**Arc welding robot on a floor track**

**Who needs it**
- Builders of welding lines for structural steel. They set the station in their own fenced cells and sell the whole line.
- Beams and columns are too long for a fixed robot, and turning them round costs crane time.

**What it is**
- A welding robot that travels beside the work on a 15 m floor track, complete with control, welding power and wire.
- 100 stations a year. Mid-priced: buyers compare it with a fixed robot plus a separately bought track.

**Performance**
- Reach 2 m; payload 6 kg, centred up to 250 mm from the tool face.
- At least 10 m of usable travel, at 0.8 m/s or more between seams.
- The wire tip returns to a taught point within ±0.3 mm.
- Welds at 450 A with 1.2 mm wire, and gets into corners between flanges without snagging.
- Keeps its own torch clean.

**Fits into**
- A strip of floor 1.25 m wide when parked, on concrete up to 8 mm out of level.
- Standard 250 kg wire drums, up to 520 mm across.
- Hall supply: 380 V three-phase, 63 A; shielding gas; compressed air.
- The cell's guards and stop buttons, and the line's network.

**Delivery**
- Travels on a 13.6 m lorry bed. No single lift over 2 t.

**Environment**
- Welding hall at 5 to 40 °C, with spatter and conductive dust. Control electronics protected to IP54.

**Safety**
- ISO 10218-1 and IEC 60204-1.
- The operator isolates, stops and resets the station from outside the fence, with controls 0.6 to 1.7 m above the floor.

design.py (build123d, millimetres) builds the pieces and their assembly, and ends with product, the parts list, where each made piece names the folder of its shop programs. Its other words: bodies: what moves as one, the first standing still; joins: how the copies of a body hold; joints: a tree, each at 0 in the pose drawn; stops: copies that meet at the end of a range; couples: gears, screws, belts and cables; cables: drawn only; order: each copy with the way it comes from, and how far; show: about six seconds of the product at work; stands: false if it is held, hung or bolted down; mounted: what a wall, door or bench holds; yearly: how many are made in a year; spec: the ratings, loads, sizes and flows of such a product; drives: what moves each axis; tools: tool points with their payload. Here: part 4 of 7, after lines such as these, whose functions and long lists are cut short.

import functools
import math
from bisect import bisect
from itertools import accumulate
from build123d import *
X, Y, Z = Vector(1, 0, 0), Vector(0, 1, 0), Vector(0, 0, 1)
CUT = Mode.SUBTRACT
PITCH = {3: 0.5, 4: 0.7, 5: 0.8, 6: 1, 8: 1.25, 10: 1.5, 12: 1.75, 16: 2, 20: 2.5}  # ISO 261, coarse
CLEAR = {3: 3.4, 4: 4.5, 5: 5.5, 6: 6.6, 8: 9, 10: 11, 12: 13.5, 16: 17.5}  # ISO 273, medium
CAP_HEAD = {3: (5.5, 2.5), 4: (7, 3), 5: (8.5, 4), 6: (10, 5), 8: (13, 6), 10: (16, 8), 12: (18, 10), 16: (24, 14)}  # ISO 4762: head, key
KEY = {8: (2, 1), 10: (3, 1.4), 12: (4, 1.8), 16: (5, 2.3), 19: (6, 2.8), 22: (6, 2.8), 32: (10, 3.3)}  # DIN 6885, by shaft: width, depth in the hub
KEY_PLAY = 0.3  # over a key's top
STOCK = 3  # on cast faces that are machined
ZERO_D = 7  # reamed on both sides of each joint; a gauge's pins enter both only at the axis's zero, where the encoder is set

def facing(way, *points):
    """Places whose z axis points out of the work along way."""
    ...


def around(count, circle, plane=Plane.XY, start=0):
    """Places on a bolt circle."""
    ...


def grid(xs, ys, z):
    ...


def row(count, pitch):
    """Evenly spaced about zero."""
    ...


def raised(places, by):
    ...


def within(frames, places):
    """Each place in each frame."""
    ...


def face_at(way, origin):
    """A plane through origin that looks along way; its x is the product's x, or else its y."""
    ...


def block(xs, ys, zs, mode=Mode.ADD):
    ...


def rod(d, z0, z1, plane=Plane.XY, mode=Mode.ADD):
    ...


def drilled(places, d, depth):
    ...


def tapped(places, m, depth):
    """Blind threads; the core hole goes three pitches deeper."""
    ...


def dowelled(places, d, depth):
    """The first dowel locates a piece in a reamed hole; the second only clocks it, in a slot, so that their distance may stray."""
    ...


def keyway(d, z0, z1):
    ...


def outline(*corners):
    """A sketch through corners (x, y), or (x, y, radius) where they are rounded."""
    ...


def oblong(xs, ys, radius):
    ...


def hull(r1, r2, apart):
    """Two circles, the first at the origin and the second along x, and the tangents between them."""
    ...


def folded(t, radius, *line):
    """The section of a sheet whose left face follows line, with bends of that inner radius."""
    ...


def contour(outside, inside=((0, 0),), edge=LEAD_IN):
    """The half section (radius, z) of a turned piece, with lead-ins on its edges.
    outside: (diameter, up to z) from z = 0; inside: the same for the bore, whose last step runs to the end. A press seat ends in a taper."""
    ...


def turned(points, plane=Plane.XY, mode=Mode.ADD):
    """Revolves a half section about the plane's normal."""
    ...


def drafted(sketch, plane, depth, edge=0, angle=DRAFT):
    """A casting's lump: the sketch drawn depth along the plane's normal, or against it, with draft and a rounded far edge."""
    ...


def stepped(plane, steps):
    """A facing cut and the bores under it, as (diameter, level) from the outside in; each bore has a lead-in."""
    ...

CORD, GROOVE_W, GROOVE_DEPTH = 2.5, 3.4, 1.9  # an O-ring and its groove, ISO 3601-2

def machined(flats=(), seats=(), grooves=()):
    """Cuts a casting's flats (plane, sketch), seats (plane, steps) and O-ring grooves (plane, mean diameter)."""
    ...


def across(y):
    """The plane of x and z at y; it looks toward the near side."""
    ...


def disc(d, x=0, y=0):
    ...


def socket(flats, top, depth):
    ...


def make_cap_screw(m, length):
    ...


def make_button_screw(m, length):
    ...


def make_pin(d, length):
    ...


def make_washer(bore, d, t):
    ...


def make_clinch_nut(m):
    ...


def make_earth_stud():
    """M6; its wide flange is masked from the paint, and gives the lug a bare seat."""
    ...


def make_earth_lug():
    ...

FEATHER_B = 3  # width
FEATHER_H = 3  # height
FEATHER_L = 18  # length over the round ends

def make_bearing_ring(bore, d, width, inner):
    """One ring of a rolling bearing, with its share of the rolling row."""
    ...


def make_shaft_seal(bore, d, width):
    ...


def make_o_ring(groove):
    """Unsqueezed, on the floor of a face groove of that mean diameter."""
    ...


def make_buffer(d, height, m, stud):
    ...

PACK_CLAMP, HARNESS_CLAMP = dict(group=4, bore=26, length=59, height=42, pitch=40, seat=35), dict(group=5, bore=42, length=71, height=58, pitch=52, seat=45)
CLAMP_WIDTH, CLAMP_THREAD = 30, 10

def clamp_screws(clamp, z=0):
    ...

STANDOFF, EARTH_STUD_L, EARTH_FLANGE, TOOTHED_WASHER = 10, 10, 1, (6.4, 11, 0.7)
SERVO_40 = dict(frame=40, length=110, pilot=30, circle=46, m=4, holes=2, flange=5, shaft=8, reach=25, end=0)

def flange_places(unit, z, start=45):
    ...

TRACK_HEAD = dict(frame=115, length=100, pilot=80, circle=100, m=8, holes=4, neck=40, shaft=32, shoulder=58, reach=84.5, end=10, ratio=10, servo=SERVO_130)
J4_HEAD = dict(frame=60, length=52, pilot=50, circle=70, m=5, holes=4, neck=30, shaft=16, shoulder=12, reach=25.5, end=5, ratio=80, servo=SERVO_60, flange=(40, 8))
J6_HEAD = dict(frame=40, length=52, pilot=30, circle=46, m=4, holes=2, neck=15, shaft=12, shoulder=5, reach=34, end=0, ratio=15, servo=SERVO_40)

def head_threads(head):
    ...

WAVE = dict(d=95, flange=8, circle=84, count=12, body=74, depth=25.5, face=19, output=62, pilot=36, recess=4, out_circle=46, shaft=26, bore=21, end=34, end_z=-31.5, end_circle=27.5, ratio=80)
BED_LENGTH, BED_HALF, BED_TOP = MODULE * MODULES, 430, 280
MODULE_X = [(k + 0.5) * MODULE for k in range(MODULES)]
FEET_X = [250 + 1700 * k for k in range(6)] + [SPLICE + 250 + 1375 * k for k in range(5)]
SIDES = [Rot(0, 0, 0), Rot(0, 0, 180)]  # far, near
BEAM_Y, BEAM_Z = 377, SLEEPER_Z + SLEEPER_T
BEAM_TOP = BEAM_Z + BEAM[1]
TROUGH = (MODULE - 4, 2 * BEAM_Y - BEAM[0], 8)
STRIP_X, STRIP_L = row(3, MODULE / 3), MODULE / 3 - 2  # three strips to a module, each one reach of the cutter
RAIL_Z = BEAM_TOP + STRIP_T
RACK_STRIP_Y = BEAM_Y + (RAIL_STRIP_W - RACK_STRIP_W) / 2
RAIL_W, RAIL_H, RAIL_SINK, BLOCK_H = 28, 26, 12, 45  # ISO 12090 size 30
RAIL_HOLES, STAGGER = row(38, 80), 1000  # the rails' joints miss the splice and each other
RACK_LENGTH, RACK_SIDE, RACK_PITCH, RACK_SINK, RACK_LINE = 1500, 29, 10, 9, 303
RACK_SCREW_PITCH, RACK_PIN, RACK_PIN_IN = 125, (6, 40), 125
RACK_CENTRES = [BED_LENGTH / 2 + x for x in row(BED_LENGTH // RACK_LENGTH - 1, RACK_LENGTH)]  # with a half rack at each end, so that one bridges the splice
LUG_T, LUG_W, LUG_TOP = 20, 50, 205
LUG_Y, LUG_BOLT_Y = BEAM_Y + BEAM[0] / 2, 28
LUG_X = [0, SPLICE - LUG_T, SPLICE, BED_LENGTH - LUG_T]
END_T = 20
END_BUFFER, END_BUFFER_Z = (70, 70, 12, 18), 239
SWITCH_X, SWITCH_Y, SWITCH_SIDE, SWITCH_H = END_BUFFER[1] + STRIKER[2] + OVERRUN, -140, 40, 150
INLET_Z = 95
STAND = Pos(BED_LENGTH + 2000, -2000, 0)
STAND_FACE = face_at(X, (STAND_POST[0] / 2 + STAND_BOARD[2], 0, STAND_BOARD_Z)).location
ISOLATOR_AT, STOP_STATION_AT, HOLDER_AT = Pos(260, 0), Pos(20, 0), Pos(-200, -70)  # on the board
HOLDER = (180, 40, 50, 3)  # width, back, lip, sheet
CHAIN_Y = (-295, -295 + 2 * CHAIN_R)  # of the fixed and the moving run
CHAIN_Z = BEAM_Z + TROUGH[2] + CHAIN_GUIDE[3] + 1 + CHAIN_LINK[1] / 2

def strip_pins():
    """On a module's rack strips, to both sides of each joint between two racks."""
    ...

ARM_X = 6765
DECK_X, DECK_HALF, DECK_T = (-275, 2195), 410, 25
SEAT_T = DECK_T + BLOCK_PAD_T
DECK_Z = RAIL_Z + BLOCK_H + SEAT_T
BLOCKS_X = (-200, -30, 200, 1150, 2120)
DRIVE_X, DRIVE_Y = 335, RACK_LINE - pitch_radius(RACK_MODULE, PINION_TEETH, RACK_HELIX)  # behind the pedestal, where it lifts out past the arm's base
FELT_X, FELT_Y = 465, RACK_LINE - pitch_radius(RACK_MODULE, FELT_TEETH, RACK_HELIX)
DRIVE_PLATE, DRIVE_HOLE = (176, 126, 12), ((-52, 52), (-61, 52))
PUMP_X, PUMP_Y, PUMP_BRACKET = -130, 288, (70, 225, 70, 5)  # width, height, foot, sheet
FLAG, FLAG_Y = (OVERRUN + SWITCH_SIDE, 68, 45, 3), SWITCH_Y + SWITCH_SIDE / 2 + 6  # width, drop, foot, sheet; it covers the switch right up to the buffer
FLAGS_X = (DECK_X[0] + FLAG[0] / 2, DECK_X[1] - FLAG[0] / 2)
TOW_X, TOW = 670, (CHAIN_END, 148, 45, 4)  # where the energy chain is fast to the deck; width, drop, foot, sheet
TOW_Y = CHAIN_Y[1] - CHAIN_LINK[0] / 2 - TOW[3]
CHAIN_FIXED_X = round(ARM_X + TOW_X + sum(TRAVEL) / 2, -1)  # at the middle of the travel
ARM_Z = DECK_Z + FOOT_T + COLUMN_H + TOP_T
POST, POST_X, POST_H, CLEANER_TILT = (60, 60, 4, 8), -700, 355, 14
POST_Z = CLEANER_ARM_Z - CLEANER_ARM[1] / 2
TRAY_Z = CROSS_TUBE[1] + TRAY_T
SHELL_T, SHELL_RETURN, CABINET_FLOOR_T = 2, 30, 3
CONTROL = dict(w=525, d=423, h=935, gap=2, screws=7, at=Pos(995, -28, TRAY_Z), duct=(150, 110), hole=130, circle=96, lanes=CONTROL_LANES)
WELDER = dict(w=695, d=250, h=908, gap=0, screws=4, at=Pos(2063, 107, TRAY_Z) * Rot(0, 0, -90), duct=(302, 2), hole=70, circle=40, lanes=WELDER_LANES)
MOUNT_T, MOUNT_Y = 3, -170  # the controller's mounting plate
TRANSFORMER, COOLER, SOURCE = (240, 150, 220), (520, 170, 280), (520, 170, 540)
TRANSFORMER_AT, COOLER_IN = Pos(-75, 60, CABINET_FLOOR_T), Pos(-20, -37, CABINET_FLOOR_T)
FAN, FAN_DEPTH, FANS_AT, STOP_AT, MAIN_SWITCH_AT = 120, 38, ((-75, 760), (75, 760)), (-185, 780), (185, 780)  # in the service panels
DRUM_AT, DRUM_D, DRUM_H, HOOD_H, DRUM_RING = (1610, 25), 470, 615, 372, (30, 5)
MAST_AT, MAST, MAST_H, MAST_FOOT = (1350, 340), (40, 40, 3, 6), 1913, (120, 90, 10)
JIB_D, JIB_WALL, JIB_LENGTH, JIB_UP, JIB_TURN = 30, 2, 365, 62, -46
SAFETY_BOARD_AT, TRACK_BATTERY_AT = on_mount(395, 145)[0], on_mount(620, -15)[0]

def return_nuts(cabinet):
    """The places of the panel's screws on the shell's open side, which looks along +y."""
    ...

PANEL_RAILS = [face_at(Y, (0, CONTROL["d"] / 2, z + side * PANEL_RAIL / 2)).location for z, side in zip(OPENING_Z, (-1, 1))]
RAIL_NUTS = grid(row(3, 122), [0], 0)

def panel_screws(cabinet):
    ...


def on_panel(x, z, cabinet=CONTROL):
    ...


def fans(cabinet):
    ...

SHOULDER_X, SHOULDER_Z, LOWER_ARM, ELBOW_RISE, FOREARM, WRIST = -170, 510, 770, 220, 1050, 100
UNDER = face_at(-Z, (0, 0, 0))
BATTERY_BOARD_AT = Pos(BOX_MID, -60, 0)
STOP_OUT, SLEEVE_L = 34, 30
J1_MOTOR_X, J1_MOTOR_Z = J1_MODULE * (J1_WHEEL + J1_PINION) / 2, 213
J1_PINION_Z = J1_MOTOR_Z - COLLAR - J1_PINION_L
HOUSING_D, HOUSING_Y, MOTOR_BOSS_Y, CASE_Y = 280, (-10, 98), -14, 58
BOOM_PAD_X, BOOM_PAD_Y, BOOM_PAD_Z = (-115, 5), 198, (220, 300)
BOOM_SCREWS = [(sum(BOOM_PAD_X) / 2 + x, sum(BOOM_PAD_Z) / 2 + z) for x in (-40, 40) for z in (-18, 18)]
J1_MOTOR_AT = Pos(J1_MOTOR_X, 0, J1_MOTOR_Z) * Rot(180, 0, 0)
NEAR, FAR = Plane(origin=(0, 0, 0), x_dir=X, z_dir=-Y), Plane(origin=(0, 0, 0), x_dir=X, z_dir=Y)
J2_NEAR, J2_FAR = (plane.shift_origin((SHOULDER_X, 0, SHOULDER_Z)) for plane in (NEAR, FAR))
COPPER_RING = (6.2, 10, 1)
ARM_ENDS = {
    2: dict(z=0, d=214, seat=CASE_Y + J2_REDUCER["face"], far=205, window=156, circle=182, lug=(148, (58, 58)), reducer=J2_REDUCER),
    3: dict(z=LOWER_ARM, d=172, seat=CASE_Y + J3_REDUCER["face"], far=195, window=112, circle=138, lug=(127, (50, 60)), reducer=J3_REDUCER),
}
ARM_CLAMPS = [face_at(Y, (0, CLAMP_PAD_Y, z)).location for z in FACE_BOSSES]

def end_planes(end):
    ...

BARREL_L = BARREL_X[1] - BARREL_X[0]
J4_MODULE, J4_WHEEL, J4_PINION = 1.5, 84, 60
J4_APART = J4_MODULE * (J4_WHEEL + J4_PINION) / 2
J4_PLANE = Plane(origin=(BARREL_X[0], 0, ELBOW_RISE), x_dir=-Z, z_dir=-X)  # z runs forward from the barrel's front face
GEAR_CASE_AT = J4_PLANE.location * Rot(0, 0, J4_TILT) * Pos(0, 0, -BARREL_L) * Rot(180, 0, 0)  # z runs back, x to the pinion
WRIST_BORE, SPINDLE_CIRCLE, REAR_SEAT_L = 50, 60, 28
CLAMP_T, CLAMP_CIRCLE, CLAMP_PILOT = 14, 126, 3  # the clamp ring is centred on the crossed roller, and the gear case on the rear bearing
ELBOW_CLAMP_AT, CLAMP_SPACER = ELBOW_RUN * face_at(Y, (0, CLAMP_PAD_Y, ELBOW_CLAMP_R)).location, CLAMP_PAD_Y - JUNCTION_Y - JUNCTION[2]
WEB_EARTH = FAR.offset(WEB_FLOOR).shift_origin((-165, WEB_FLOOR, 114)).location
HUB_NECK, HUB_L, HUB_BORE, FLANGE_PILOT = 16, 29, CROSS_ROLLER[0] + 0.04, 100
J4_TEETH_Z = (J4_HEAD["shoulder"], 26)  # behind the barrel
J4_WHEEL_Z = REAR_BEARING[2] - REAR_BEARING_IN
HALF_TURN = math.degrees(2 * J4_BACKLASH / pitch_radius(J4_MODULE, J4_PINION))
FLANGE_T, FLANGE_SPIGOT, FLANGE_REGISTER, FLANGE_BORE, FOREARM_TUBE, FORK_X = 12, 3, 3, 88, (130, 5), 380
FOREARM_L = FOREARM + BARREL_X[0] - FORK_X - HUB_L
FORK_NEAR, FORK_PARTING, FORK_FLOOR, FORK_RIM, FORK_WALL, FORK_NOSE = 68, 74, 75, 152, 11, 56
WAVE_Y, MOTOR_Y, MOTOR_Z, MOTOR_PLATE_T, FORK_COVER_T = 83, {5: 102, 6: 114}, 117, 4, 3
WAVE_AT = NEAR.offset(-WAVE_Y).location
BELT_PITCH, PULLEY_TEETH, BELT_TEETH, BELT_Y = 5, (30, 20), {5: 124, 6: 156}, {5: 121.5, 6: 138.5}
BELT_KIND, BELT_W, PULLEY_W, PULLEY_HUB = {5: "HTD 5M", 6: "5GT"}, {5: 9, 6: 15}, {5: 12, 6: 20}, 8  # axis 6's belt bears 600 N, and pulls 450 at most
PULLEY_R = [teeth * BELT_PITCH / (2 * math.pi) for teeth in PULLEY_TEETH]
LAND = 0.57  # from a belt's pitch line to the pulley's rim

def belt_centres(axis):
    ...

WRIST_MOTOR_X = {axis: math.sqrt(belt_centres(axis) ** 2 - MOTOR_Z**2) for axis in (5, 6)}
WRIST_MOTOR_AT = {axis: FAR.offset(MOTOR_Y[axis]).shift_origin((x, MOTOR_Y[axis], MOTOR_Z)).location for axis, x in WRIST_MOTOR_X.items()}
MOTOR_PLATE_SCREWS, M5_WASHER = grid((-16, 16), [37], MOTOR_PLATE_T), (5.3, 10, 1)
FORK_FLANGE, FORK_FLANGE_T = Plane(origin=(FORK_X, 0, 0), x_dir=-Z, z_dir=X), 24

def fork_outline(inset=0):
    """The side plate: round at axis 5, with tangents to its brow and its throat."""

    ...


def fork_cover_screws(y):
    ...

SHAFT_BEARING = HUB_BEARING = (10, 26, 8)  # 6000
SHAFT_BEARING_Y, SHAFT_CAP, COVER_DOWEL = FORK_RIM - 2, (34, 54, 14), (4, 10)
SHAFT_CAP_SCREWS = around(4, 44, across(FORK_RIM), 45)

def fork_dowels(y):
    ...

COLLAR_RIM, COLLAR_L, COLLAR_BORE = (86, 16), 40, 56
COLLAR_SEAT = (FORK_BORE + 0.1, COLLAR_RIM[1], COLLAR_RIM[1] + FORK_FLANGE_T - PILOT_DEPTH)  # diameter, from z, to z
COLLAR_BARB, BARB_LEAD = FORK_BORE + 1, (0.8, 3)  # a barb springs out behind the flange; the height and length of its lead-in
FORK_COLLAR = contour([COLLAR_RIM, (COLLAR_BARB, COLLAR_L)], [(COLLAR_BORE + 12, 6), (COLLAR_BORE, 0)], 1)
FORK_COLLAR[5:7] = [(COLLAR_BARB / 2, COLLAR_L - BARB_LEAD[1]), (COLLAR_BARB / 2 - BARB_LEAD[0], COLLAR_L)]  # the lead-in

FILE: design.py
FORK_COLLAR_AT = FORK_FLANGE.offset(-FORK_FLANGE_T - COLLAR_RIM[1]).location


def make_fork_collar():
    d, low, high = COLLAR_SEAT
    with BuildPart() as collar:
        turned(FORK_COLLAR)
        turned([(d / 2, low), (COLLAR_BARB / 2, low), (COLLAR_BARB / 2, high), (d / 2, high)], mode=CUT)
    return collar.part


def make_fork_cover():
    with BuildPart() as cover:
        extrude(across(FORK_RIM) * fork_outline(2), FORK_COVER_T, dir=Y)
        drilled(fork_cover_screws(FORK_RIM + FORK_COVER_T), CLEAR[4], FORK_COVER_T)
        drilled(SHAFT_CAP_SCREWS, CLEAR[4], FORK_COVER_T)
        dowelled(fork_dowels(FORK_RIM + FORK_COVER_T), COVER_DOWEL[0], FORK_COVER_T)
        rod(SHAFT_CAP[0], FORK_RIM, FORK_RIM + FORK_COVER_T, FAR, CUT)
    return cover.part


SHAFT_CAP_AT, CAP_SPIGOT = FAR.offset(SHAFT_BEARING_Y).location, FORK_RIM + FORK_COVER_T - SHAFT_BEARING_Y
SHAFT_CAP_BLANK = contour([(SHAFT_CAP[0] - 0.03, CAP_SPIGOT), SHAFT_CAP[1:]])
CAP_SEAT = [(SHAFT_CAP[0], 0), (SHAFT_BEARING[1], -SHAFT_BEARING[2] - 2)]


def make_shaft_cap():
    with BuildPart() as cap:
        turned(SHAFT_CAP_BLANK)
        stepped(UNDER, CAP_SEAT)
        drilled(within(SHAFT_CAP_AT.inverse(), raised(SHAFT_CAP_SCREWS, -FORK_COVER_T)), 4, SHAFT_CAP[2] - CAP_SPIGOT)
    return cap.part


def make_motor_plate():
    """It takes the motor or its gearhead, and slides to tighten the belt."""
    with BuildPart() as plate:
        with BuildSketch():
            add(oblong((-28, 28), (-22, 47), 5))
            Circle(SERVO_40["pilot"] / 2, mode=CUT)
            with Locations(*[place.position - Z * MOTOR_PLATE_T for place in MOTOR_PLATE_SCREWS]):
                SlotOverall(12, CLEAR[5], mode=CUT)
        extrude(amount=MOTOR_PLATE_T)
        drilled(flange_places(SERVO_40, MOTOR_PLATE_T), 4, MOTOR_PLATE_T)
        drilled(raised(head_threads(J6_HEAD), MOTOR_PLATE_T), CLEAR[4], MOTOR_PLATE_T)
    return plate.part


PULLEY_GROOVE, PULLEY_DEPTH = 3.1, 2.16
MOTOR_PULLEYS = {axis: dict(axis=axis, teeth=PULLEY_TEETH[1], bore=unit["shaft"], hub=PULLEY_HUB) for axis, unit in ((5, SERVO_40), (6, J6_HEAD))}


def pulley_teeth(teeth, z0, z1):
    rim = teeth * BELT_PITCH / (2 * math.pi) - LAND
    with BuildSketch(Plane.XY.offset(z0), mode=Mode.PRIVATE) as grooves:
        with PolarLocations(rim - PULLEY_DEPTH + PULLEY_GROOVE, teeth):
            SlotOverall(2 * PULLEY_GROOVE, PULLEY_GROOVE)
    extrude(grooves.sketch, z1 - z0, dir=Z, mode=CUT)


def make_pulley(axis, teeth, bore, hub):
    """Flanged; the belt's middle lies on z = 0. One with a hub has its set screw there, the other has two between its teeth."""
    d, half = 2 * (teeth * BELT_PITCH / (2 * math.pi) - LAND), PULLEY_W[axis] / 2
    with BuildPart() as pulley:
        rod(d, 1 - half, half - 1)
        pulley_teeth(teeth, 1 - half, half - 1)
        for side in (-1, 1):
            rod(d + 5, side * half, side * (half - 1))
        if hub:
            rod(bore + 15, -half - hub, -half)
        rod(bore, -half - hub, half, mode=CUT)
        keyway(bore, -half - hub, half)
        drilled(pulley_screws(axis, teeth, bore, hub, True), 4, (bore + 15 if hub else d) / 2)
    return pulley.part


def pulley_screws(axis, teeth, bore, hub, mouths=False):
    """Where the set screws' tops lie, the first on the key and the second on the shaft; or the mouths of their holes."""
    rim = (bore + 15) / 2 if hub else teeth * BELT_PITCH / (2 * math.pi) - LAND
    radii = (rim, rim) if mouths else (bore / 2 + KEY[bore][1] - KEY_PLAY + 6, bore / 2 + 6)
    turns = [0] if hub else [0, 8 * 360 / teeth]
    return [Rot(0, 0, turn) * facing(X, (r, 0, -(PULLEY_W[axis] + hub) / 2 if hub else 0))[0] for turn, r in zip(turns, radii)]


def make_set_screw(m, length):
    with BuildPart() as screw:
        turned([(0, -length), (0.39 * m, -length), (m / 2, 0.12 * m - length), (m / 2, 0), (0, 0)])
        socket(m / 2, 0, m / 2)
    return screw.part


J5_PULLEY_L, J5_PULLEY_PILOT = 14.5, 1.5
J5_PULLEY_Y = WAVE_Y - WAVE["end_z"] - J5_PULLEY_PILOT
J5_PULLEY = contour([(2 * (PULLEY_R[0] - LAND), J5_PULLEY_L)], [(WAVE["end"] + 0.03, J5_PULLEY_PILOT), (15, 0)], 0.3)
J5_PULLEY_SCREWS = around(6, WAVE["end_circle"], Plane.XY.offset(J5_PULLEY_L - 5))


def make_j5_pulley():
    with BuildPart() as pulley:
        turned(J5_PULLEY)
        pulley_teeth(PULLEY_TEETH[0], 0, J5_PULLEY_L)
        drilled(raised(J5_PULLEY_SCREWS, 5), 6, 5)
        drilled(J5_PULLEY_SCREWS, CLEAR[3], J5_PULLEY_L)
    return pulley.part


def make_belt(axis):
    """Round the large pulley at the origin and the small one along x, drawn to its teeth's roots"""
    with BuildPart() as belt:
        with BuildSketch():
            add(hull(*[r + 1.2 for r in PULLEY_R], belt_centres(axis)))
            add(hull(*[r - LAND for r in PULLEY_R], belt_centres(axis)), mode=CUT)
        extrude(amount=BELT_W[axis] / 2, both=True)
    return belt.part


WRIST_D, WRIST_Z, WRIST_BACK, WRIST_ROOM, WRIST_ROOF = 116, (-82, -3), 52, 94, 6
WRIST_PLATE_T = WAVE_Y - WAVE["face"] - WRIST_BACK
WRIST_PLATE_AT = FAR.offset(WRIST_BACK).location  # its y points down
WRIST_PLATE_SCREWS = grid((-37, 37), (60, 73), WRIST_PLATE_T - 5)
WRIST_DOWEL, WRIST_DOWELS = (6, 16), grid((-37, 37), [47], 0)  # they set the bevel wheel's axis on the pinion's
WRIST_WAVE_SCREWS = around(8, WAVE["out_circle"], face_at(-Z, (0, 0, 5)))
WRIST_PILOT, WRIST_PLATE_R = WAVE["recess"] - 0.5, 36  # the plate's spigot, in the reducer's output
SPIGOT_RING = (WAVE["shaft"] + 4, WAVE["pilot"] - 0.02)
KEEPER = (22, 40, 2)  # the housing presses it on the pinion's bearing, which so holds the shaft both ways
CARTRIDGE_FLANGE, CARTRIDGE_CIRCLE, J6_BEARING, J6_SEAL, J6_BEARING_Z = 6, 104, (65, 85, 10), (70, 85, 8), (-72, -46)
CARTRIDGE_Z = WRIST_Z[0] - CARTRIDGE_FLANGE
CARTRIDGE_SCREWS = around(6, CARTRIDGE_CIRCLE, UNDER)
BEVEL_MODULE, BEVEL_TEETH, BEVEL_FACE, BEVEL_SHAFT = 1.5, (20, 60), 12, 10
J6_WHEEL_Z, J6_SPIGOT, J6_WHEEL_TOP, J6_CIRCLE = J6_BEARING_Z[1] + J6_BEARING[2], 3, -20, 58
J6_SHIM, PINION_SPACER = (J6_BEARING[0] + 0.1, 71, 0.5), (BEVEL_SHAFT + 0.1, 14, SHAFT_BEARING_Y - BELT_Y[6] - PULLEY_W[6] / 2)
# The bevel pair is lapped, and set to 0.03 of play by a shim under the cartridge's flange and one behind the pinion
BEVEL_THINNING, MESH_SHIM_T, PINION_SHIM = 0.015, 0.5, (BEVEL_SHAFT + 0.1, 14, 0.5)
LARGE_PULLEY = dict(axis=6, teeth=PULLEY_TEETH[0], bore=BEVEL_SHAFT, hub=0)
LINER_D, LINER_SEAL = 52, (52, 60, 4)  # they shut the bevel gears off from the torch cable's way
LINER_Z, ROOF_Z = J6_WHEEL_Z + J6_SPIGOT, WRIST_Z[1] - WRIST_ROOF
BEVEL_KEYWAY = Plane((BEVEL_SHAFT / 2 + KEY[BEVEL_SHAFT][1] - KEY_PLAY - FEATHER_H, 0, -BELT_Y[6]), Z, X)  # its floor
TOOL_D, TOOL_T, TOOL_CIRCLE = 80, 11, 64
WRIST_CUTS = dict(
    flats=[(FAR.offset(WRIST_BACK), oblong((-62, 62), (-40, 98), 11))],
    seats=[
        (UNDER, [(WRIST_D + 34, -WRIST_Z[0]), (WRIST_ROOM, -ROOF_Z), (LINER_SEAL[1], -ROOF_Z - LINER_SEAL[2]), (LINER_D + 1.5, -WRIST_Z[1] - 1)]),
        (FAR, [(KEEPER[1] + 4, WRIST_BACK), (KEEPER[1] + 0.3, WRIST_BACK - KEEPER[2]), (36, 32)]),
    ],
)


WRIST_MOUTH, WRIST_HEIGHT = Plane.XY.offset(WRIST_Z[0] - STOCK), WRIST_Z[1] - WRIST_Z[0] + STOCK


def wrist_body():
    with BuildPart() as body:
        add(drafted(disc(WRIST_D), WRIST_MOUTH, WRIST_HEIGHT, 6))
        add(drafted(oblong((-47, 47), (0, WRIST_BACK + STOCK + 2), 9), WRIST_MOUTH, WRIST_HEIGHT - 30, 6))
        add(drafted(oblong((-29, 29), (25, WRIST_BACK + STOCK + 3), 13), WRIST_MOUTH, WRIST_HEIGHT + 29, 9))  # over the pinion
    return body.part


def wrist_room():
    return drafted(disc(WRIST_ROOM - 2 * STOCK), WRIST_MOUTH, WRIST_HEIGHT - WRIST_ROOF - STOCK, 4)


def wrist_casting():
    return wrist_body() - wrist_room()


def make_wrist_housing():
    with BuildPart() as housing:
        add(wrist_casting())
        machined(**WRIST_CUTS)
        tapped(within(WRIST_PLATE_AT, raised(WRIST_PLATE_SCREWS, 5 - WRIST_PLATE_T)), 5, 11)
        tapped(within(Pos(0, 0, WRIST_Z[0]), CARTRIDGE_SCREWS), 4, 9)
        drilled(within(WRIST_PLATE_AT, WRIST_DOWELS), WRIST_DOWEL[0], WRIST_DOWEL[1] / 2)
        drilled(facing(X, (WRIST_D / 2, 0, WRIST_Z[0] + 22)), ZERO_D, 7)
    return housing.part


def wrist_plate_outline():
    with BuildSketch(mode=Mode.PRIVATE) as sketch:
        Circle(WRIST_PLATE_R)
        add(outline((-46, 80, 6), (-46, 45, 20), (-30, 0), (30, 0), (46, 45, 20), (46, 80, 6)))
        fillet([v for v in sketch.vertices() if 5 < v.Y < 20], 10)
    return sketch.sketch


def make_wrist_plate():
    with BuildPart() as plate:
        extrude(wrist_plate_outline(), WRIST_PLATE_T)
        rod(SPIGOT_RING[1], 0, WRIST_PLATE_T + WRIST_PILOT)
        rod(SPIGOT_RING[0], WRIST_PLATE_T - 1.5, WRIST_PLATE_T + WRIST_PILOT, mode=CUT)
        stepped(UNDER, [(HUB_BEARING[1] + 4, 0), (HUB_BEARING[1], -HUB_BEARING[2]), (HUB_BEARING[1] - 5, -WRIST_PLATE_T)])
        drilled(raised(WRIST_WAVE_SCREWS, 5), 8, 5)
        drilled(WRIST_WAVE_SCREWS, CLEAR[4], WRIST_PLATE_T)
        drilled(raised(WRIST_PLATE_SCREWS, 6), 10, 6)
        drilled(WRIST_PLATE_SCREWS, CLEAR[5], WRIST_PLATE_T)
        dowelled(raised(WRIST_DOWELS, WRIST_PLATE_T), WRIST_DOWEL[0], WRIST_PLATE_T)
        drilled(facing(-X, (-WRIST_PLATE_R, 0, WRIST_PLATE_T / 2)), ZERO_D, 5)
    return plate.part


CARTRIDGE = contour(
    [(WRIST_D - 2, CARTRIDGE_FLANGE - MESH_SHIM_T), (WRIST_ROOM - 0.04, J6_WHEEL_Z - CARTRIDGE_Z)],
    [(J6_BEARING[1], J6_BEARING_Z[0] + J6_BEARING[2] - CARTRIDGE_Z), (J6_BEARING[1] - 6, J6_BEARING_Z[1] - CARTRIDGE_Z), (J6_BEARING[1], 0)],
)


def make_cartridge():
    with BuildPart() as cartridge:
        turned(CARTRIDGE)
        drilled(CARTRIDGE_SCREWS, CLEAR[4], CARTRIDGE_FLANGE)
    return cartridge.part


def make_mesh_shim():
    with BuildPart() as shim:
        rod(WRIST_D - 2, 0, MESH_SHIM_T)
        rod(WRIST_ROOM + 0.5, 0, MESH_SHIM_T, mode=CUT)
        drilled(CARTRIDGE_SCREWS, CLEAR[4], MESH_SHIM_T)
    return shim.part


J6_SPINDLE_L = J6_WHEEL_Z + J6_SPIGOT + WRIST
TOOL_THREADS = around(6, TOOL_CIRCLE, UNDER, 30)
TOOL_DOWEL = around(1, TOOL_CIRCLE, UNDER, 180)
TOOL_PILOT = 56
J6_SPINDLE = contour([(TOOL_D, TOOL_T), (J6_SEAL[0], J6_BEARING_Z[0] + WRIST), (J6_BEARING[0], J6_SPINDLE_L)], [(TOOL_PILOT, 3), (WRIST_BORE, 0)])


def make_j6_spindle():
    with BuildPart() as spindle:
        turned(J6_SPINDLE)
        tapped(around(6, J6_CIRCLE, Plane.XY.offset(J6_SPINDLE_L)), 3, 9)
        tapped(TOOL_THREADS, 4, 7.5)
        drilled(TOOL_DOWEL, 4, 6)
        drilled(facing(X, (TOOL_D / 2, 0, TOOL_T / 2)), ZERO_D, 6)
    return spindle.part


def bevel_teeth(teeth, mate):
    """Straight teeth about z, one on +x, on their root cone; the apex lies at the origin and the gear below it."""
    m, cone = BEVEL_MODULE, math.atan2(teeth, mate)
    slant = m * math.hypot(teeth, mate) / 2
    inner = 1 - BEVEL_FACE / slant
    back = slant * math.tan(cone)
    roll = lambda r: math.tan(a := math.acos(min(back * math.cos(math.radians(20)) / r, 1))) - a
    width = lambda u: (back + u) * ((math.pi * m / 2 - BEVEL_THINNING) / (2 * back) + roll(back) - roll(back + u))
    spot = lambda u, v: Vector(m * teeth / 2 + u * math.cos(cone), v, u * math.sin(cone) - m * mate / 2)
    flanks = [[spot(u, side * width(u)) for u in (-1.5 * m, 0, m)] for side in (-1, 1)]
    ends = [[[p * k for p in flank] for flank in flanks] for k in (1, inner)]
    tooth = Solid.make_loft([Wire([Edge.make_three_point_arc(*a), Edge.make_line(a[2], b[2]), Edge.make_three_point_arc(*b[::-1]), Edge.make_line(b[0], a[0])]) for a, b in ends], ruled=True)
    root = spot(-1.25 * m, 0)
    return [Rot(0, 0, 360 * k / teeth) * tooth for k in range(teeth)], (root.X * inner, root.Z * inner), (root.X, root.Z)


def make_bevel_wheel():
    teeth, toe, heel = bevel_teeth(*BEVEL_TEETH[::-1])
    with BuildPart() as wheel:
        hub, bore, low = J6_BEARING[0] / 2, LINER_D / 2 + 0.03, J6_WHEEL_Z + J6_SHIM[2]
        turned([(hub + 0.02, low), (hub + 3, low), (hub + 3, J6_WHEEL_Z + 8), (heel[0] + 0.2, J6_WHEEL_Z + 10), (heel[0] + 0.2, heel[1] - 0.07), (toe[0] - 0.2, toe[1] + 0.07), (toe[0] - 0.2, J6_WHEEL_TOP), (bore, J6_WHEEL_TOP), (bore, LINER_Z), (hub + 0.02, LINER_Z)])
        add(teeth)
        drilled(around(6, J6_CIRCLE, Plane.XY.offset(J6_WHEEL_TOP)), CLEAR[3], J6_WHEEL_TOP - J6_WHEEL_Z)
    return wheel.part


def make_bevel_pinion():
    teeth, toe, heel = bevel_teeth(*BEVEL_TEETH)
    end, shoulder = -SHAFT_BEARING_Y - SHAFT_BEARING[2], PINION_SHIM[2] - WRIST_BACK
    with BuildPart() as pinion:
        turned([(0, toe[1] + 0.3), (toe[0] - 0.1, toe[1] + 0.3), (heel[0] + 0.1, heel[1] - 0.3), (7, heel[1] - 2), (7, shoulder), (BEVEL_SHAFT / 2, shoulder), (BEVEL_SHAFT / 2, end), (0, end)])
        add(teeth)
        with BuildSketch(BEVEL_KEYWAY):
            SlotOverall(FEATHER_L, FEATHER_B)
        extrude(amount=FEATHER_H, mode=CUT)
    return pinion.part


CABLE_LINER = contour([(LINER_D, WRIST_Z[1] - LINER_Z)], [(WRIST_BORE, 0)], 0.3)


def make_cable_liner():
    with BuildPart() as liner:
        turned(CABLE_LINER)
    return liner.part


# ---------------------------------------------------------------- torch: z from the tool flange

INSULATOR_T, SENSOR_D, SENSOR_FLANGE, SENSOR_END = 10, 72, 9, -110
SEAM_CAMERA, SEAM_CAMERA_X = (22, 44, 140), 54
INSULATOR_BORE, LEAD_SLOT = 40, 8  # for the torch cable and the camera's lead
SEAM_CAMERA_SCREWS = grid([SEAM_CAMERA_X], (-14, 14), 0)
TORCH_BODY, TORCH_NUT, NECK_D, NECK_END, NECK_BEND, NOZZLE = (50, -150), (58, -223), 20, -372, (30, 60), (27, 72)
# The torch is insulated twice. It sits in a sleeve, so that the sensor is not live. The sensor in turn is kept from all that is earthed by the
# plate, by a bush and a closed cap on each screw, and by a barrier along the camera
TORCH_SLEEVE = (28, 36, 90, 56, 10)  # the two threads, length, collar and its thickness
TORCH_BUSH, HEAD_CAP, CAP_GRIP, FLUTE_D = (4.1, 5.4, SENSOR_FLANGE - 0.5, 8, 1.5), (11, 8), 0.2, 12
BARRIER = (54, 110, 2)
SLEEVE_SEAT, TORCH_SEAT = (facing(-Z, (0, 0, SENSOR_END - z))[0] for z in (0, TORCH_SLEEVE[4]))
BARRIER_AT = Location(Plane((SEAM_CAMERA_X - SEAM_CAMERA[0] / 2, 0, -INSULATOR_T), Y, -X))
TORCH_SCREWS = within(Pos(0, 0, -INSULATOR_T - SENSOR_FLANGE), TOOL_THREADS)
NOZZLE_AT = Pos(NECK_BEND[1], 0, NECK_END) * Rot(0, -NECK_BEND[0], 0) * Pos(-NECK_BEND[1], 0, -10)  # z runs back up the neck
STICK_OUT, LOOK_AHEAD, SPATTER_SHIELD = 15, 40, (1.5, 25)  # the camera's window is raked, to see the seam this far ahead of the arc
SEEN_SEAM, CAMERA_EYE = (NOZZLE_AT * Pos(LOOK_AHEAD, 0, -NOZZLE[1] - STICK_OUT)).position, Vector(SEAM_CAMERA_X, 0, -INSULATOR_T - SEAM_CAMERA[2])


def insulator_outline():
    with BuildSketch(mode=Mode.PRIVATE) as sketch:
        Circle(TOOL_D / 2)
        add(oblong((0, SEAM_CAMERA_X + SEAM_CAMERA[0] / 2), (-SEAM_CAMERA[1] / 2, SEAM_CAMERA[1] / 2), 5))
        fillet([v for v in sketch.vertices() if 20 < v.X < 40], 8)
    return sketch.sketch


def make_insulator():
    with BuildPart() as plate:
        extrude(insulator_outline(), -INSULATOR_T)
        rod(INSULATOR_BORE, -INSULATOR_T, 0, mode=CUT)
        extrude(hull(LEAD_SLOT / 2, LEAD_SLOT / 2, SEAM_CAMERA_X), -INSULATOR_T, mode=CUT)
        drilled(within(Pos(0, 0, -INSULATOR_T), TOOL_THREADS) + SEAM_CAMERA_SCREWS, CLEAR[4], INSULATOR_T)
        drilled(within(Pos(0, 0, -INSULATOR_T), TOOL_DOWEL), 4, INSULATOR_T)
    return plate.part


def make_collision_sensor():
    top, r, bore = -INSULATOR_T, TOOL_CIRCLE / 2 - FLUTE_D / 2 - 0.5, TORCH_SLEEVE[1] / 2
    with BuildPart() as sensor:
        turned([(bore, top), (TOOL_D / 2, top), (TOOL_D / 2, top - SENSOR_FLANGE), (r, top - SENSOR_FLANGE), (r, top - 45), (SENSOR_D / 2, top - 55), (SENSOR_D / 2, SENSOR_END + 12), (r + 2, SENSOR_END), (bore, SENSOR_END)])
        drilled(TORCH_SCREWS, TORCH_BUSH[1] + 0.1, SENSOR_FLANGE)
        drilled(raised(TORCH_SCREWS, 100), FLUTE_D, 100)  # flutes for the key
    return sensor.part


def make_head_cap():
    """It is stretched 3 % over a screw's head and its bush, and pushed down to the sensor's flange."""
    (d, height), collar, head = HEAD_CAP, (TORCH_BUSH[3] - CAP_GRIP, TORCH_BUSH[4]), CAP_HEAD[4][0] - CAP_GRIP
    with BuildPart() as cap:
        turned(contour([(d, height)], [collar, (head, collar[1] + 4.5), (0, 0)], 0.3))
    return cap.part


def make_camera_barrier():
    w, length, t = BARRIER
    with BuildPart() as barrier:
        extrude(oblong(row(2, w), (0, length), 4), t)
    return barrier.part


def make_torch_body():
    with BuildPart() as body:
        turned(contour([(TORCH_BODY[0], TORCH_SEAT.position.Z - TORCH_BODY[1]), (TORCH_SLEEVE[0], -30 - TORCH_BODY[1])]), Plane.XY.offset(TORCH_BODY[1]))
    return body.part


def make_torch_nut():
    r, low, high = TORCH_NUT[0] / 2, TORCH_NUT[1], TORCH_BODY[1]
    with BuildPart() as nut:
        turned([(0, high), (r - 9, high), (r, high - 18, 20), (r, low + 18, 20), (r - 12, low), (0, low)])
    return nut.part


def make_torch_neck():
    angle, radius = NECK_BEND
    with BuildPart() as neck:
        rod(NECK_D, NECK_END, TORCH_NUT[1])
        revolve(Pos(0, 0, NECK_END) * disc(NECK_D), Axis((radius, 0, NECK_END), -Y), angle)
        rod(NECK_D, 0, 10, Plane(NOZZLE_AT))
    return neck.part


def make_gas_nozzle():
    """With the contact tip inside it."""
    d, length = NOZZLE
    with BuildPart() as nozzle:
        turned([(0, 0), (d / 2, 0), (d / 2, -0.6 * length), (10, -length), (8, -length), (d / 2 - 2, -0.6 * length), (d / 2 - 2, -20), (4, -20), (4, 4 - length), (2, -length), (0, -length)])
    return nozzle.part


def make_seam_camera():
    w, d, h = SEAM_CAMERA
    with BuildPart() as camera:
        extrude(Pos(SEAM_CAMERA_X, 0, -INSULATOR_T) * oblong((-w / 2, w / 2), (-d / 2, d / 2), 4), -h)
        window = Plane(origin=CAMERA_EYE + Z * 2, x_dir=Y, z_dir=SEEN_SEAM - CAMERA_EYE)
        split(bisect_by=window, keep=Keep.BOTTOM)
        drilled(within(window.location, grid(row(2, d / 2), [0], 0)), 16, 3)  # laser and lens
        block((SEAM_CAMERA_X - w / 2, SEAM_CAMERA_X - w / 2 + SPATTER_SHIELD[0]), row(2, d - 8), (CAMERA_EYE.Z + 5, CAMERA_EYE.Z - SPATTER_SHIELD[1]))
        drilled(raised(SEAM_CAMERA_SCREWS, -INSULATOR_T), 4, 10)
    return camera.part


# ---------------------------------------------------------------- scanner boom, in the base's coordinates

# The boom stands far enough aside for the rising fork to pass the scanner
BOOM_Y, BOOM_T, BOOM_CENTRE_X, BOOM_TIP_X, BOOM_END_T = (305, 355), 3, -1045, -1122, 8
BOOM_RAKE, BOOM_HOLE, BOOM_GROMMET = 5, (-60, 345), (7, 11, 16)
BOOM_INNER, BOOM_OUTER = (885, 841), (995, 811)  # radius, and the height of its centre
BOOM_FOOT_Z = [sum(BOOM_PAD_Z) / 2 + dz for dz in (-35, 35)]
BOOM_FOOT_Y = BOOM_Y[1] + 5
SCANNER, SCANNER_Z = (65, 300, 85), 1745
SCANNER_SCREWS = facing(X, *[(BOOM_TIP_X, sum(BOOM_Y) / 2 + y, SCANNER_Z + z) for y in (-42, 42) for z in (-22, 22)])


def boom_line(radius, height):
    """Up from the foot, round the bow and out to the tip."""
    top, corner = height + radius, BOOM_CENTRE_X + radius * math.tan(math.radians(90 - BOOM_RAKE) / 2)
    return [(corner + (top - BOOM_FOOT_Z[1]) * math.tan(math.radians(BOOM_RAKE)), BOOM_FOOT_Z[1]), (corner, top, radius), (BOOM_TIP_X, top)]


def boom_side(outer, inner):
    """The face between two bows."""
    with BuildSketch(mode=Mode.PRIVATE) as sketch:
        with BuildLine():
            lines = [boom_line(*bow) for bow in (outer, inner)]
            for foot, corner, tip in lines:
                FilletPolyline(foot, corner[:2], tip, radius=corner[2])
            for end in (0, 2):
                Line(lines[0][end], lines[1][end])
        make_face()
    return sketch.sketch


def make_boom_cheek():
    with BuildPart() as cheek:
        extrude(boom_side(BOOM_OUTER, BOOM_INNER), BOOM_T, dir=Z)
        drilled(grid(BOOM_HOLE[:1], BOOM_HOLE[1:], BOOM_T), BOOM_GROMMET[1], BOOM_T)
    return cheek.part


BOOM_SKINS = {"outer": (BOOM_OUTER[0] - BOOM_T, BOOM_OUTER[1]), "inner": BOOM_INNER}
BOOM_SKIN_W = BOOM_Y[1] - BOOM_Y[0] - 2 * BOOM_T


def make_boom_skin(which):
    radius, height = BOOM_SKINS[which]
    with BuildPart() as skin:
        foot, corner, tip = boom_line(radius, height)
        extrude(folded(BOOM_T, radius, foot, corner[:2], tip), BOOM_SKIN_W, dir=Z)
    return skin.part


BOOM_FOOT_SCREWS = facing(Y, *[(x, BOOM_FOOT_Y, z) for x, z in BOOM_SCREWS])


# The clamp from which the harness bows over axis 2 stands on a plate that is welded to the front of the boom's foot
CLAMP_PLATE_T, CLAMP_PLATE_AT = 10, Location(Plane((BOOM_PAD_X[0], 245, sum(BOOM_PAD_Z) / 2), -Y, -X))
TURRET_CLAMP = Pos(0, 135, CLAMP_PLATE_T)


def make_clamp_plate():
    with BuildPart() as plate:
        extrude(oblong(row(2, HARNESS_CLAMP["length"]), (-20, TURRET_CLAMP.position.Y + CLAMP_WIDTH / 2), 4), CLAMP_PLATE_T)
        drilled(within(TURRET_CLAMP, clamp_screws(HARNESS_CLAMP)), 6, CLAMP_PLATE_T)
    return plate.part


def make_boom_foot():
    with BuildPart() as foot:
        block(BOOM_PAD_X, (BOOM_PAD_Y, BOOM_FOOT_Y), BOOM_FOOT_Z)
        drilled(BOOM_FOOT_SCREWS, CLEAR[10] + 1, BOOM_FOOT_Y - BOOM_PAD_Y)
    return foot.part


def make_boom_end():
    mid, top = sum(BOOM_Y) / 2, sum(BOOM_OUTER)
    with BuildPart() as end:
        extrude(Plane.YZ.offset(BOOM_TIP_X) * oblong((mid - 54, mid + 54), (SCANNER_Z - 34, top), 6), -BOOM_END_T)
        drilled(SCANNER_SCREWS, CLEAR[6], BOOM_END_T)
        drilled(facing(X, (BOOM_TIP_X, mid, SCANNER_Z + 12)), 20, BOOM_END_T)
    return end.part


def make_scanner():
    depth, width, height = SCANNER
    back, mid = BOOM_TIP_X - BOOM_END_T, sum(BOOM_Y) / 2
    with BuildPart() as scanner:
        extrude(across(mid) * oblong((back - depth, back), (SCANNER_Z - height / 2, SCANNER_Z + height / 2), 6), width / 2, both=True)
        drilled(facing(-Z, *[(back - depth / 2, mid + y, SCANNER_Z - height / 2) for y in (-110, 110)]), 40, 4)  # laser and lens
        drilled(raised(SCANNER_SCREWS, -BOOM_END_T), 6, 14)
    return scanner.part


# ---------------------------------------------------------------- where the links stand

CARRIAGE = Pos(ARM_X, 0, DECK_Z)
BASE = Pos(ARM_X, 0, ARM_Z)
SHOULDER = BASE * Pos(SHOULDER_X, 0, SHOULDER_Z)
ELBOW = SHOULDER * Pos(0, 0, LOWER_ARM)
BARREL = ELBOW * J4_PLANE.location
GEAR_CASE = ELBOW * GEAR_CASE_AT

CLAMP_RING_AT = BARREL * Pos(0, 0, -CLAMP_PILOT)
FORK = ELBOW * Pos(-FOREARM, 0, ELBOW_RISE)
TOOL = FORK * Pos(0, 0, -WRIST)
OVER_END = Rot(180, 0, 0)

FEET = [Pos(x, 0, 0) * side for x in FEET_X for side in SIDES]
FLANKS = [Pos(x, 0, 0) * side for side in SIDES for x in MODULE_X]  # far side, then near side
NOTCHES = (-1, 0, 1, -1, 1, 1, 0, -1, 1, -1)  # of the cover on each flank
RUNS = [Pos(BED_LENGTH / 2, 0, 0) * side * Pos(0, BEAM_Y, RAIL_Z) for side in SIDES]  # the master rail, then the near one
RAILS = within(RUNS, grid([x + STAGGER - BED_LENGTH / 2 for x in MODULE_X[:-1]], [0], 0))
SHORT_RAILS, MIDDLE_RAILS = (within(RUNS, [Pos(x - BED_LENGTH / 2, 0, 0)]) for x in (MODULE_X[0], MODULE_X[-1]))
RAIL_STRIPS = [[Pos(x, -BEAM_Y, BEAM_TOP) * SIDES[1] * Pos(along, 0, 0) for x in MODULE_X] for along in STRIP_X]
RACK_STRIPS = {name: grid([x + along for x in MODULE_X], [RACK_STRIP_Y], BEAM_TOP) for name, along in zip(("Left rack strip", "Rack strip", "Right rack strip"), STRIP_X)}
RACK_DOWELS = within(grid(MODULE_X, [RACK_STRIP_Y], BEAM_TOP), raised(strip_pins(), RACK_SIDE - RACK_PIN[1]))
RACK_GUARDS = within(grid(MODULE_X, [0], RAIL_Z), grid(row(2, RACK_LENGTH), [0], 0))
RACKS, HALF_RACKS = (grid(xs, [RACK_LINE], RAIL_Z) for xs in (RACK_CENTRES, (RACK_LENGTH / 4, BED_LENGTH - RACK_LENGTH / 4)))
LUGS = [Pos(x + LUG_T / 2, 0, 0) * side * Pos(-LUG_T / 2, LUG_Y, 0) for x in LUG_X for side in SIDES]
ENDS = [Pos(0, 0, 0), Pos(BED_LENGTH, 0, 0) * SIDES[1]]
SWITCHES = grid((SWITCH_X, BED_LENGTH - SWITCH_X), [SWITCH_Y], BEAM_Z + TROUGH[2])
BED_EARTH = facing(X, (BED_LENGTH + END_T, -SWITCH_Y, INLET_Z))  # for the hall's bonding lead
RIGHT_END = Pos(BED_LENGTH, 0, 0)
CONSOLE = STAND * STAND_FACE
PENDANT_AT = CONSOLE * HOLDER_AT * Pos(0, 0, 2 * HOLDER[3])
CHAIN_FIXED, CHAIN_MOVING = Pos(CHAIN_FIXED_X, CHAIN_Y[0], CHAIN_Z) * OVER_END, Pos(ARM_X + TOW_X, CHAIN_Y[1], CHAIN_Z)
STRIKERS = [Location(face_at(way, (ARM_X + x, y, END_BUFFER_Z))) for way, x in zip((-X, X), DECK_X) for y in (-BEAM_Y, BEAM_Y)]
BLOCKS = within(CARRIAGE, grid(BLOCKS_X, (-BEAM_Y, BEAM_Y), -SEAT_T - BLOCK_H))
BLOCK_PADS, MASTER_PADS = ([CARRIAGE * Pos(x, y, -DECK_T) * Rot(0, 180, 0) for x in BLOCKS_X] for y in (-BEAM_Y, BEAM_Y))
DRIVE = CARRIAGE * Pos(DRIVE_X, DRIVE_Y, 0)
TRACK_GEARHEAD = DRIVE * Pos(0, 0, DRIVE_PLATE[2]) * OVER_END
TRACK_MOTOR = TRACK_GEARHEAD * Pos(0, 0, -TRACK_HEAD["length"])
TRACK_PINION = TRACK_GEARHEAD * Pos(0, 0, TRACK_HEAD["shoulder"])
FELT = CARRIAGE * Pos(FELT_X, FELT_Y, -DECK_T)
PUMP_FOOT = CARRIAGE * Pos(PUMP_X, PUMP_Y, 0)
FLAGS = within(CARRIAGE, grid(FLAGS_X, [FLAG_Y], -DECK_T))
CHAIN_TOW = CARRIAGE * Pos(TOW_X, TOW_Y, -DECK_T)
GUARD = CARRIAGE * Pos(0, 0, -DECK_T)
CLEANER_SHELF = CARRIAGE * Pos(POST_X, 0, POST_Z + POST_H) * Rot(0, -CLEANER_TILT, 0)
CONTROLLER, WELDER_AT = CARRIAGE * CONTROL["at"], CARRIAGE * WELDER["at"]
COOLER_AT = WELDER_AT * COOLER_IN
SOURCE_AT = COOLER_AT * Pos(0, 0, COOLER[2])
BUTTONS = [CONTROLLER * on_panel(*at) for at in (STOP_AT, MAIN_SWITCH_AT)]
FANS = within(WELDER_AT, fans(WELDER))
BATTERY_BOARDS = [BASE * BATTERY_BOARD_AT, CONTROLLER * TRACK_BATTERY_AT]
HARNESS_CLAMPS = [BASE * CLAMP_PLATE_AT * TURRET_CLAMP, *within(SHOULDER, ARM_CLAMPS), ELBOW * ELBOW_CLAMP_AT]
PANEL_NUTS = {"Controller shell-1": within(CONTROLLER, return_nuts(CONTROL)), "Welder shell-1": within(WELDER_AT, return_nuts(WELDER))}
PANEL_NUTS |= {f"Panel rail-{k}": within(CONTROLLER * rail, RAIL_NUTS) for k, rail in enumerate(PANEL_RAILS, 1)}
PANEL_SCREWS = within(CONTROLLER, panel_screws(CONTROL)) + within(WELDER_AT, panel_screws(WELDER))
EARTHS = {  # a stud of its own on each piece that a live wire could reach
    "Deck": CARRIAGE * Location(face_at(-Z, (1000, -65, -DECK_T))),
    "Mounting plate": CONTROLLER * Location(face_at(Y, (-60, MOUNT_Y, 130))),
    "Controller panel": CONTROLLER * Location(face_at(-Y, (-200, CONTROL["d"] / 2 + CONTROL["gap"], 600))),
    "Welder shell": WELDER_AT * Location(Plane((290, SHELL_T - WELDER["d"] / 2, 640), Z, Y)),
    "Welder panel": WELDER_AT * Location(Plane((290, WELDER["d"] / 2, 640), Z, -Y)),
}
DRUM = CARRIAGE * Pos(*DRUM_AT, TRAY_Z)
DRUM_RING_AT = DRUM * Rot(0, 0, 280)
MAST_BASE = CARRIAGE * Pos(*MAST_AT, TRAY_Z)
MAST_TUBE = MAST_BASE * Pos(0, 0, MAST_FOOT[2])
JIB = MAST_TUBE * Pos(0, 0, MAST_H + JIB_UP) * Rot(0, 0, JIB_TURN)
J1_SHAFT = BASE * J1_MOTOR_AT
J1_MOTOR = J1_SHAFT * Rot(0, 0, 90)
J1_PINION_AT = BASE * Pos(J1_MOTOR_X, 0, J1_PINION_Z)
J2_CASE, J2_MOTOR = (BASE * J2_FAR.offset(y).location for y in (CASE_Y, MOTOR_BOSS_Y))
J3_CASE, J3_SHAFT = (ELBOW * FAR.offset(y).location for y in (CASE_Y, MOTOR_BOSS_Y))
J3_MOTOR = J3_SHAFT * Rot(0, 0, 180)
ELBOW_LUG = ELBOW * WEB_EARTH * Pos(0, 0, TOOTHED_WASHER[2])
ARM_COVERS = {axis: SHOULDER * end_planes(end)[1].offset(end["far"]).location for axis, end in ARM_ENDS.items()}
J4_WHEEL_AT = BARREL * Pos(0, 0, -BARREL_L) * OVER_END * Pos(0, 0, J4_WHEEL_Z)
J4_GEARHEAD = GEAR_CASE * Pos(J4_APART, 0, 0)
J4_MOTOR = J4_GEARHEAD * Pos(0, 0, -J4_HEAD["length"])
J4_OUTPUT = J4_GEARHEAD * Rot(0, 0, 180 / J4_PINION + HALF_TURN / 2)
J4_PINION_AT = J4_OUTPUT * Pos(0, 0, J4_TEETH_Z[0])
FLANGES = [BARREL * Pos(0, 0, HUB_L - FLANGE_SPIGOT), BARREL * Pos(0, 0, HUB_L + FOREARM_L + FLANGE_SPIGOT) * OVER_END]
WAVE_UNIT = FORK * WAVE_AT
J5_MOTOR, J6_GEARHEAD = (FORK * WRIST_MOTOR_AT[axis] for axis in (5, 6))
J6_SHAFT = J6_GEARHEAD * Pos(0, 0, -J6_HEAD["length"])
J6_MOTOR = J6_SHAFT * Rot(0, 0, 180)
J5_PULLEY_AT = FORK * FAR.offset(J5_PULLEY_Y).location
BELTS = {axis: FORK * FAR.offset(y).location * Rot(0, 0, -math.degrees(math.atan2(MOTOR_Z, WRIST_MOTOR_X[axis]))) for axis, y in BELT_Y.items()}
SMALL_PULLEYS = {axis: FORK * at * Pos(0, 0, BELT_Y[axis] - MOTOR_Y[axis]) for axis, at in WRIST_MOTOR_AT.items()}
BEVEL_PINION = FORK * NEAR.location * Rot(0, 0, 180 / BEVEL_TEETH[0])
BEVEL_PULLEY = BEVEL_PINION * Pos(0, 0, -BELT_Y[6]) * OVER_END
WRIST_PLATE = FORK * WRIST_PLATE_AT
CARTRIDGE_AT = FORK * Pos(0, 0, CARTRIDGE_Z)

# ---------------------------------------------------------------- the list of pieces

NAVY, BLACK, WHITE = "#2f3b66 paint", "#262628 paint", "#e9e9e9 paint"
STEEL, DARK, ZINC = "bright steel", "blackened steel", "zinc steel"
S235, S355, DC01, IRON, GEAR_STEEL = "mild steel S235", "structural steel S355", "steel DC01", "ductile iron", "alloy steel 42CrMo4"
A356, A6061, A5052 = "aluminium A356", "aluminium 6061-T6", "aluminium 5052-H32"
PIECES, PLACES, BODIES = {}, {}, {"bed": []}


def every(*names):
    return [f"{name}-{k + 1}" for name in names for k in range(len(PLACES.get(name, [])))]


def entered(name, body, shape, places, entry):
    """body: that of all the copies, or a list with one for each."""
    PIECES[name], PLACES[name] = entry, places if isinstance(places, list) else [places]
    for k, copy in enumerate(every(name)):
        BODIES.setdefault(body[k] if isinstance(body, list) else body, []).append(copy)
    return [place * shape for place in PLACES[name]]


def made(name, body, shape, places, material, finish, threads=()):
    entry = {"folder": name.lower().replace(" ", "_"), "material": material, "finish": finish}
    return entered(name, body, shape, places, entry | {"threads": list(threads)} if threads else entry)


def bought(name, body, shape, places, what, finish=None, grams=None, material="steel", threads=()):
    words = {"finish": finish, "grams": grams, "material": grams and material, "threads": list(threads)}
    return entered(name, body, shape, places, {"bought": what} | {key: value for key, value in words.items() if value})


def caps(name, body, m, length, places):
    return bought(name, body, make_cap_screw(m, length), places, f"ISO4762 M{m}x{length}", DARK if body in ("bed", "carriage") else ZINC)


def buttons(name, body, m, length, places, finish=ZINC):
    return bought(name, body, make_button_screw(m, length), places, f"ISO7380 M{m}x{length}", finish)


def thread(places, m, depth, male=False, pitch=None):
    spot = lambda place, z: [round(v, 3) for v in (place * Pos(0, 0, z)).position]
    return [{"male": male, "d": m, "pitch": pitch or PITCH[m], "from": spot(place, 0), "to": spot(place, -depth)} for place in places]


def stud(m, length, pitch=None):
    return thread([Pos(0, 0, 0)], m, length, True, pitch)


def ring(name, body, sizes, places, what, grams=None):
    return bought(name, body, make_bearing_ring(*sizes, "inner" in name), places, what, grams=grams)


def seal(name, body, sizes, places):
    return bought(name, body, make_shaft_seal(*sizes), places, "rotary shaft seal {} x {} x {}, type A, nbr".format(*sizes), "black rubber", round(sizes[1] * sizes[2] * (sizes[1] - sizes[0]) / 400), "rubber")


def o_ring(name, body, d, places):
    return bought(name, body, make_o_ring(d), places, f"O-ring {d - CORD:g} x {CORD:g}, NBR", "black rubber", 2, "rubber")


def buffer(name, body, sizes, places):
    return bought(name, body, make_buffer(*sizes), places, "cellular polyurethane buffer {} x {}, stud M{}, 460 J".format(*sizes), "black rubber", 3 * sizes[0], "rubber", stud(*sizes[2:]))


def stop_pin(name, body, stop, places):
    d, length, _ = stop.values()
    return bought(name, body, make_pin(d - 0.03, length), raised(places, STOP_OUT - length), f"ground pin {d} f7 x {length}, 42CrMo4 quenched and tempered", STEEL, round(0.0062 * d * d * length))


def sleeve(name, body, stop, places):
    sizes = (stop["d"] - 0.5, stop["sleeve"], SLEEVE_L)
    return bought(name, body, make_washer(*sizes), raised(places, STOP_OUT - SLEEVE_L), "urethane buffer sleeve {} x {} x {}, 90 Shore A".format(*sizes), "black rubber", round(0.017 * stop["sleeve"] ** 2), "rubber")


def dowels(name, body, size, places):
    """Half in each piece."""
    return bought(name, body, make_pin(*size), raised(places, -size[1] / 2), "ISO2338 {}x{}".format(*size))


def clinch_nuts(name, body, m, places):
    return bought(name, body, make_clinch_nut(m), places, f"CLINCH M{m}", ZINC)


def copper_ring(name, body, places):
    return bought(name, body, make_washer(*COPPER_RING), places, "flat sealing ring DIN 7603 6 x 10 x 1, copper, for M6", "copper", 0.4, "copper")


def earth_studs(name, body, places):
    return bought(name, body, make_earth_stud(), places, f"earth weld stud M6 x {EARTH_STUD_L} with a 14 flange, coppered steel", "copper", 3, threads=thread(grid([0], [0], EARTH_STUD_L), 6, EARTH_STUD_L - EARTH_FLANGE, True))


def toothed_washers(name, body, places):
    return bought(name, body, make_washer(*TOOTHED_WASHER), places, "toothed lock washer DIN 6798 A, {} x {} x {}".format(*TOOTHED_WASHER), ZINC, 0.3)


def earth_lugs(name, body, places):
    return bought(name, body, make_earth_lug(), places, "bare ring terminal 6 mm2, M6", "tin", 2.1, "copper, tinned")
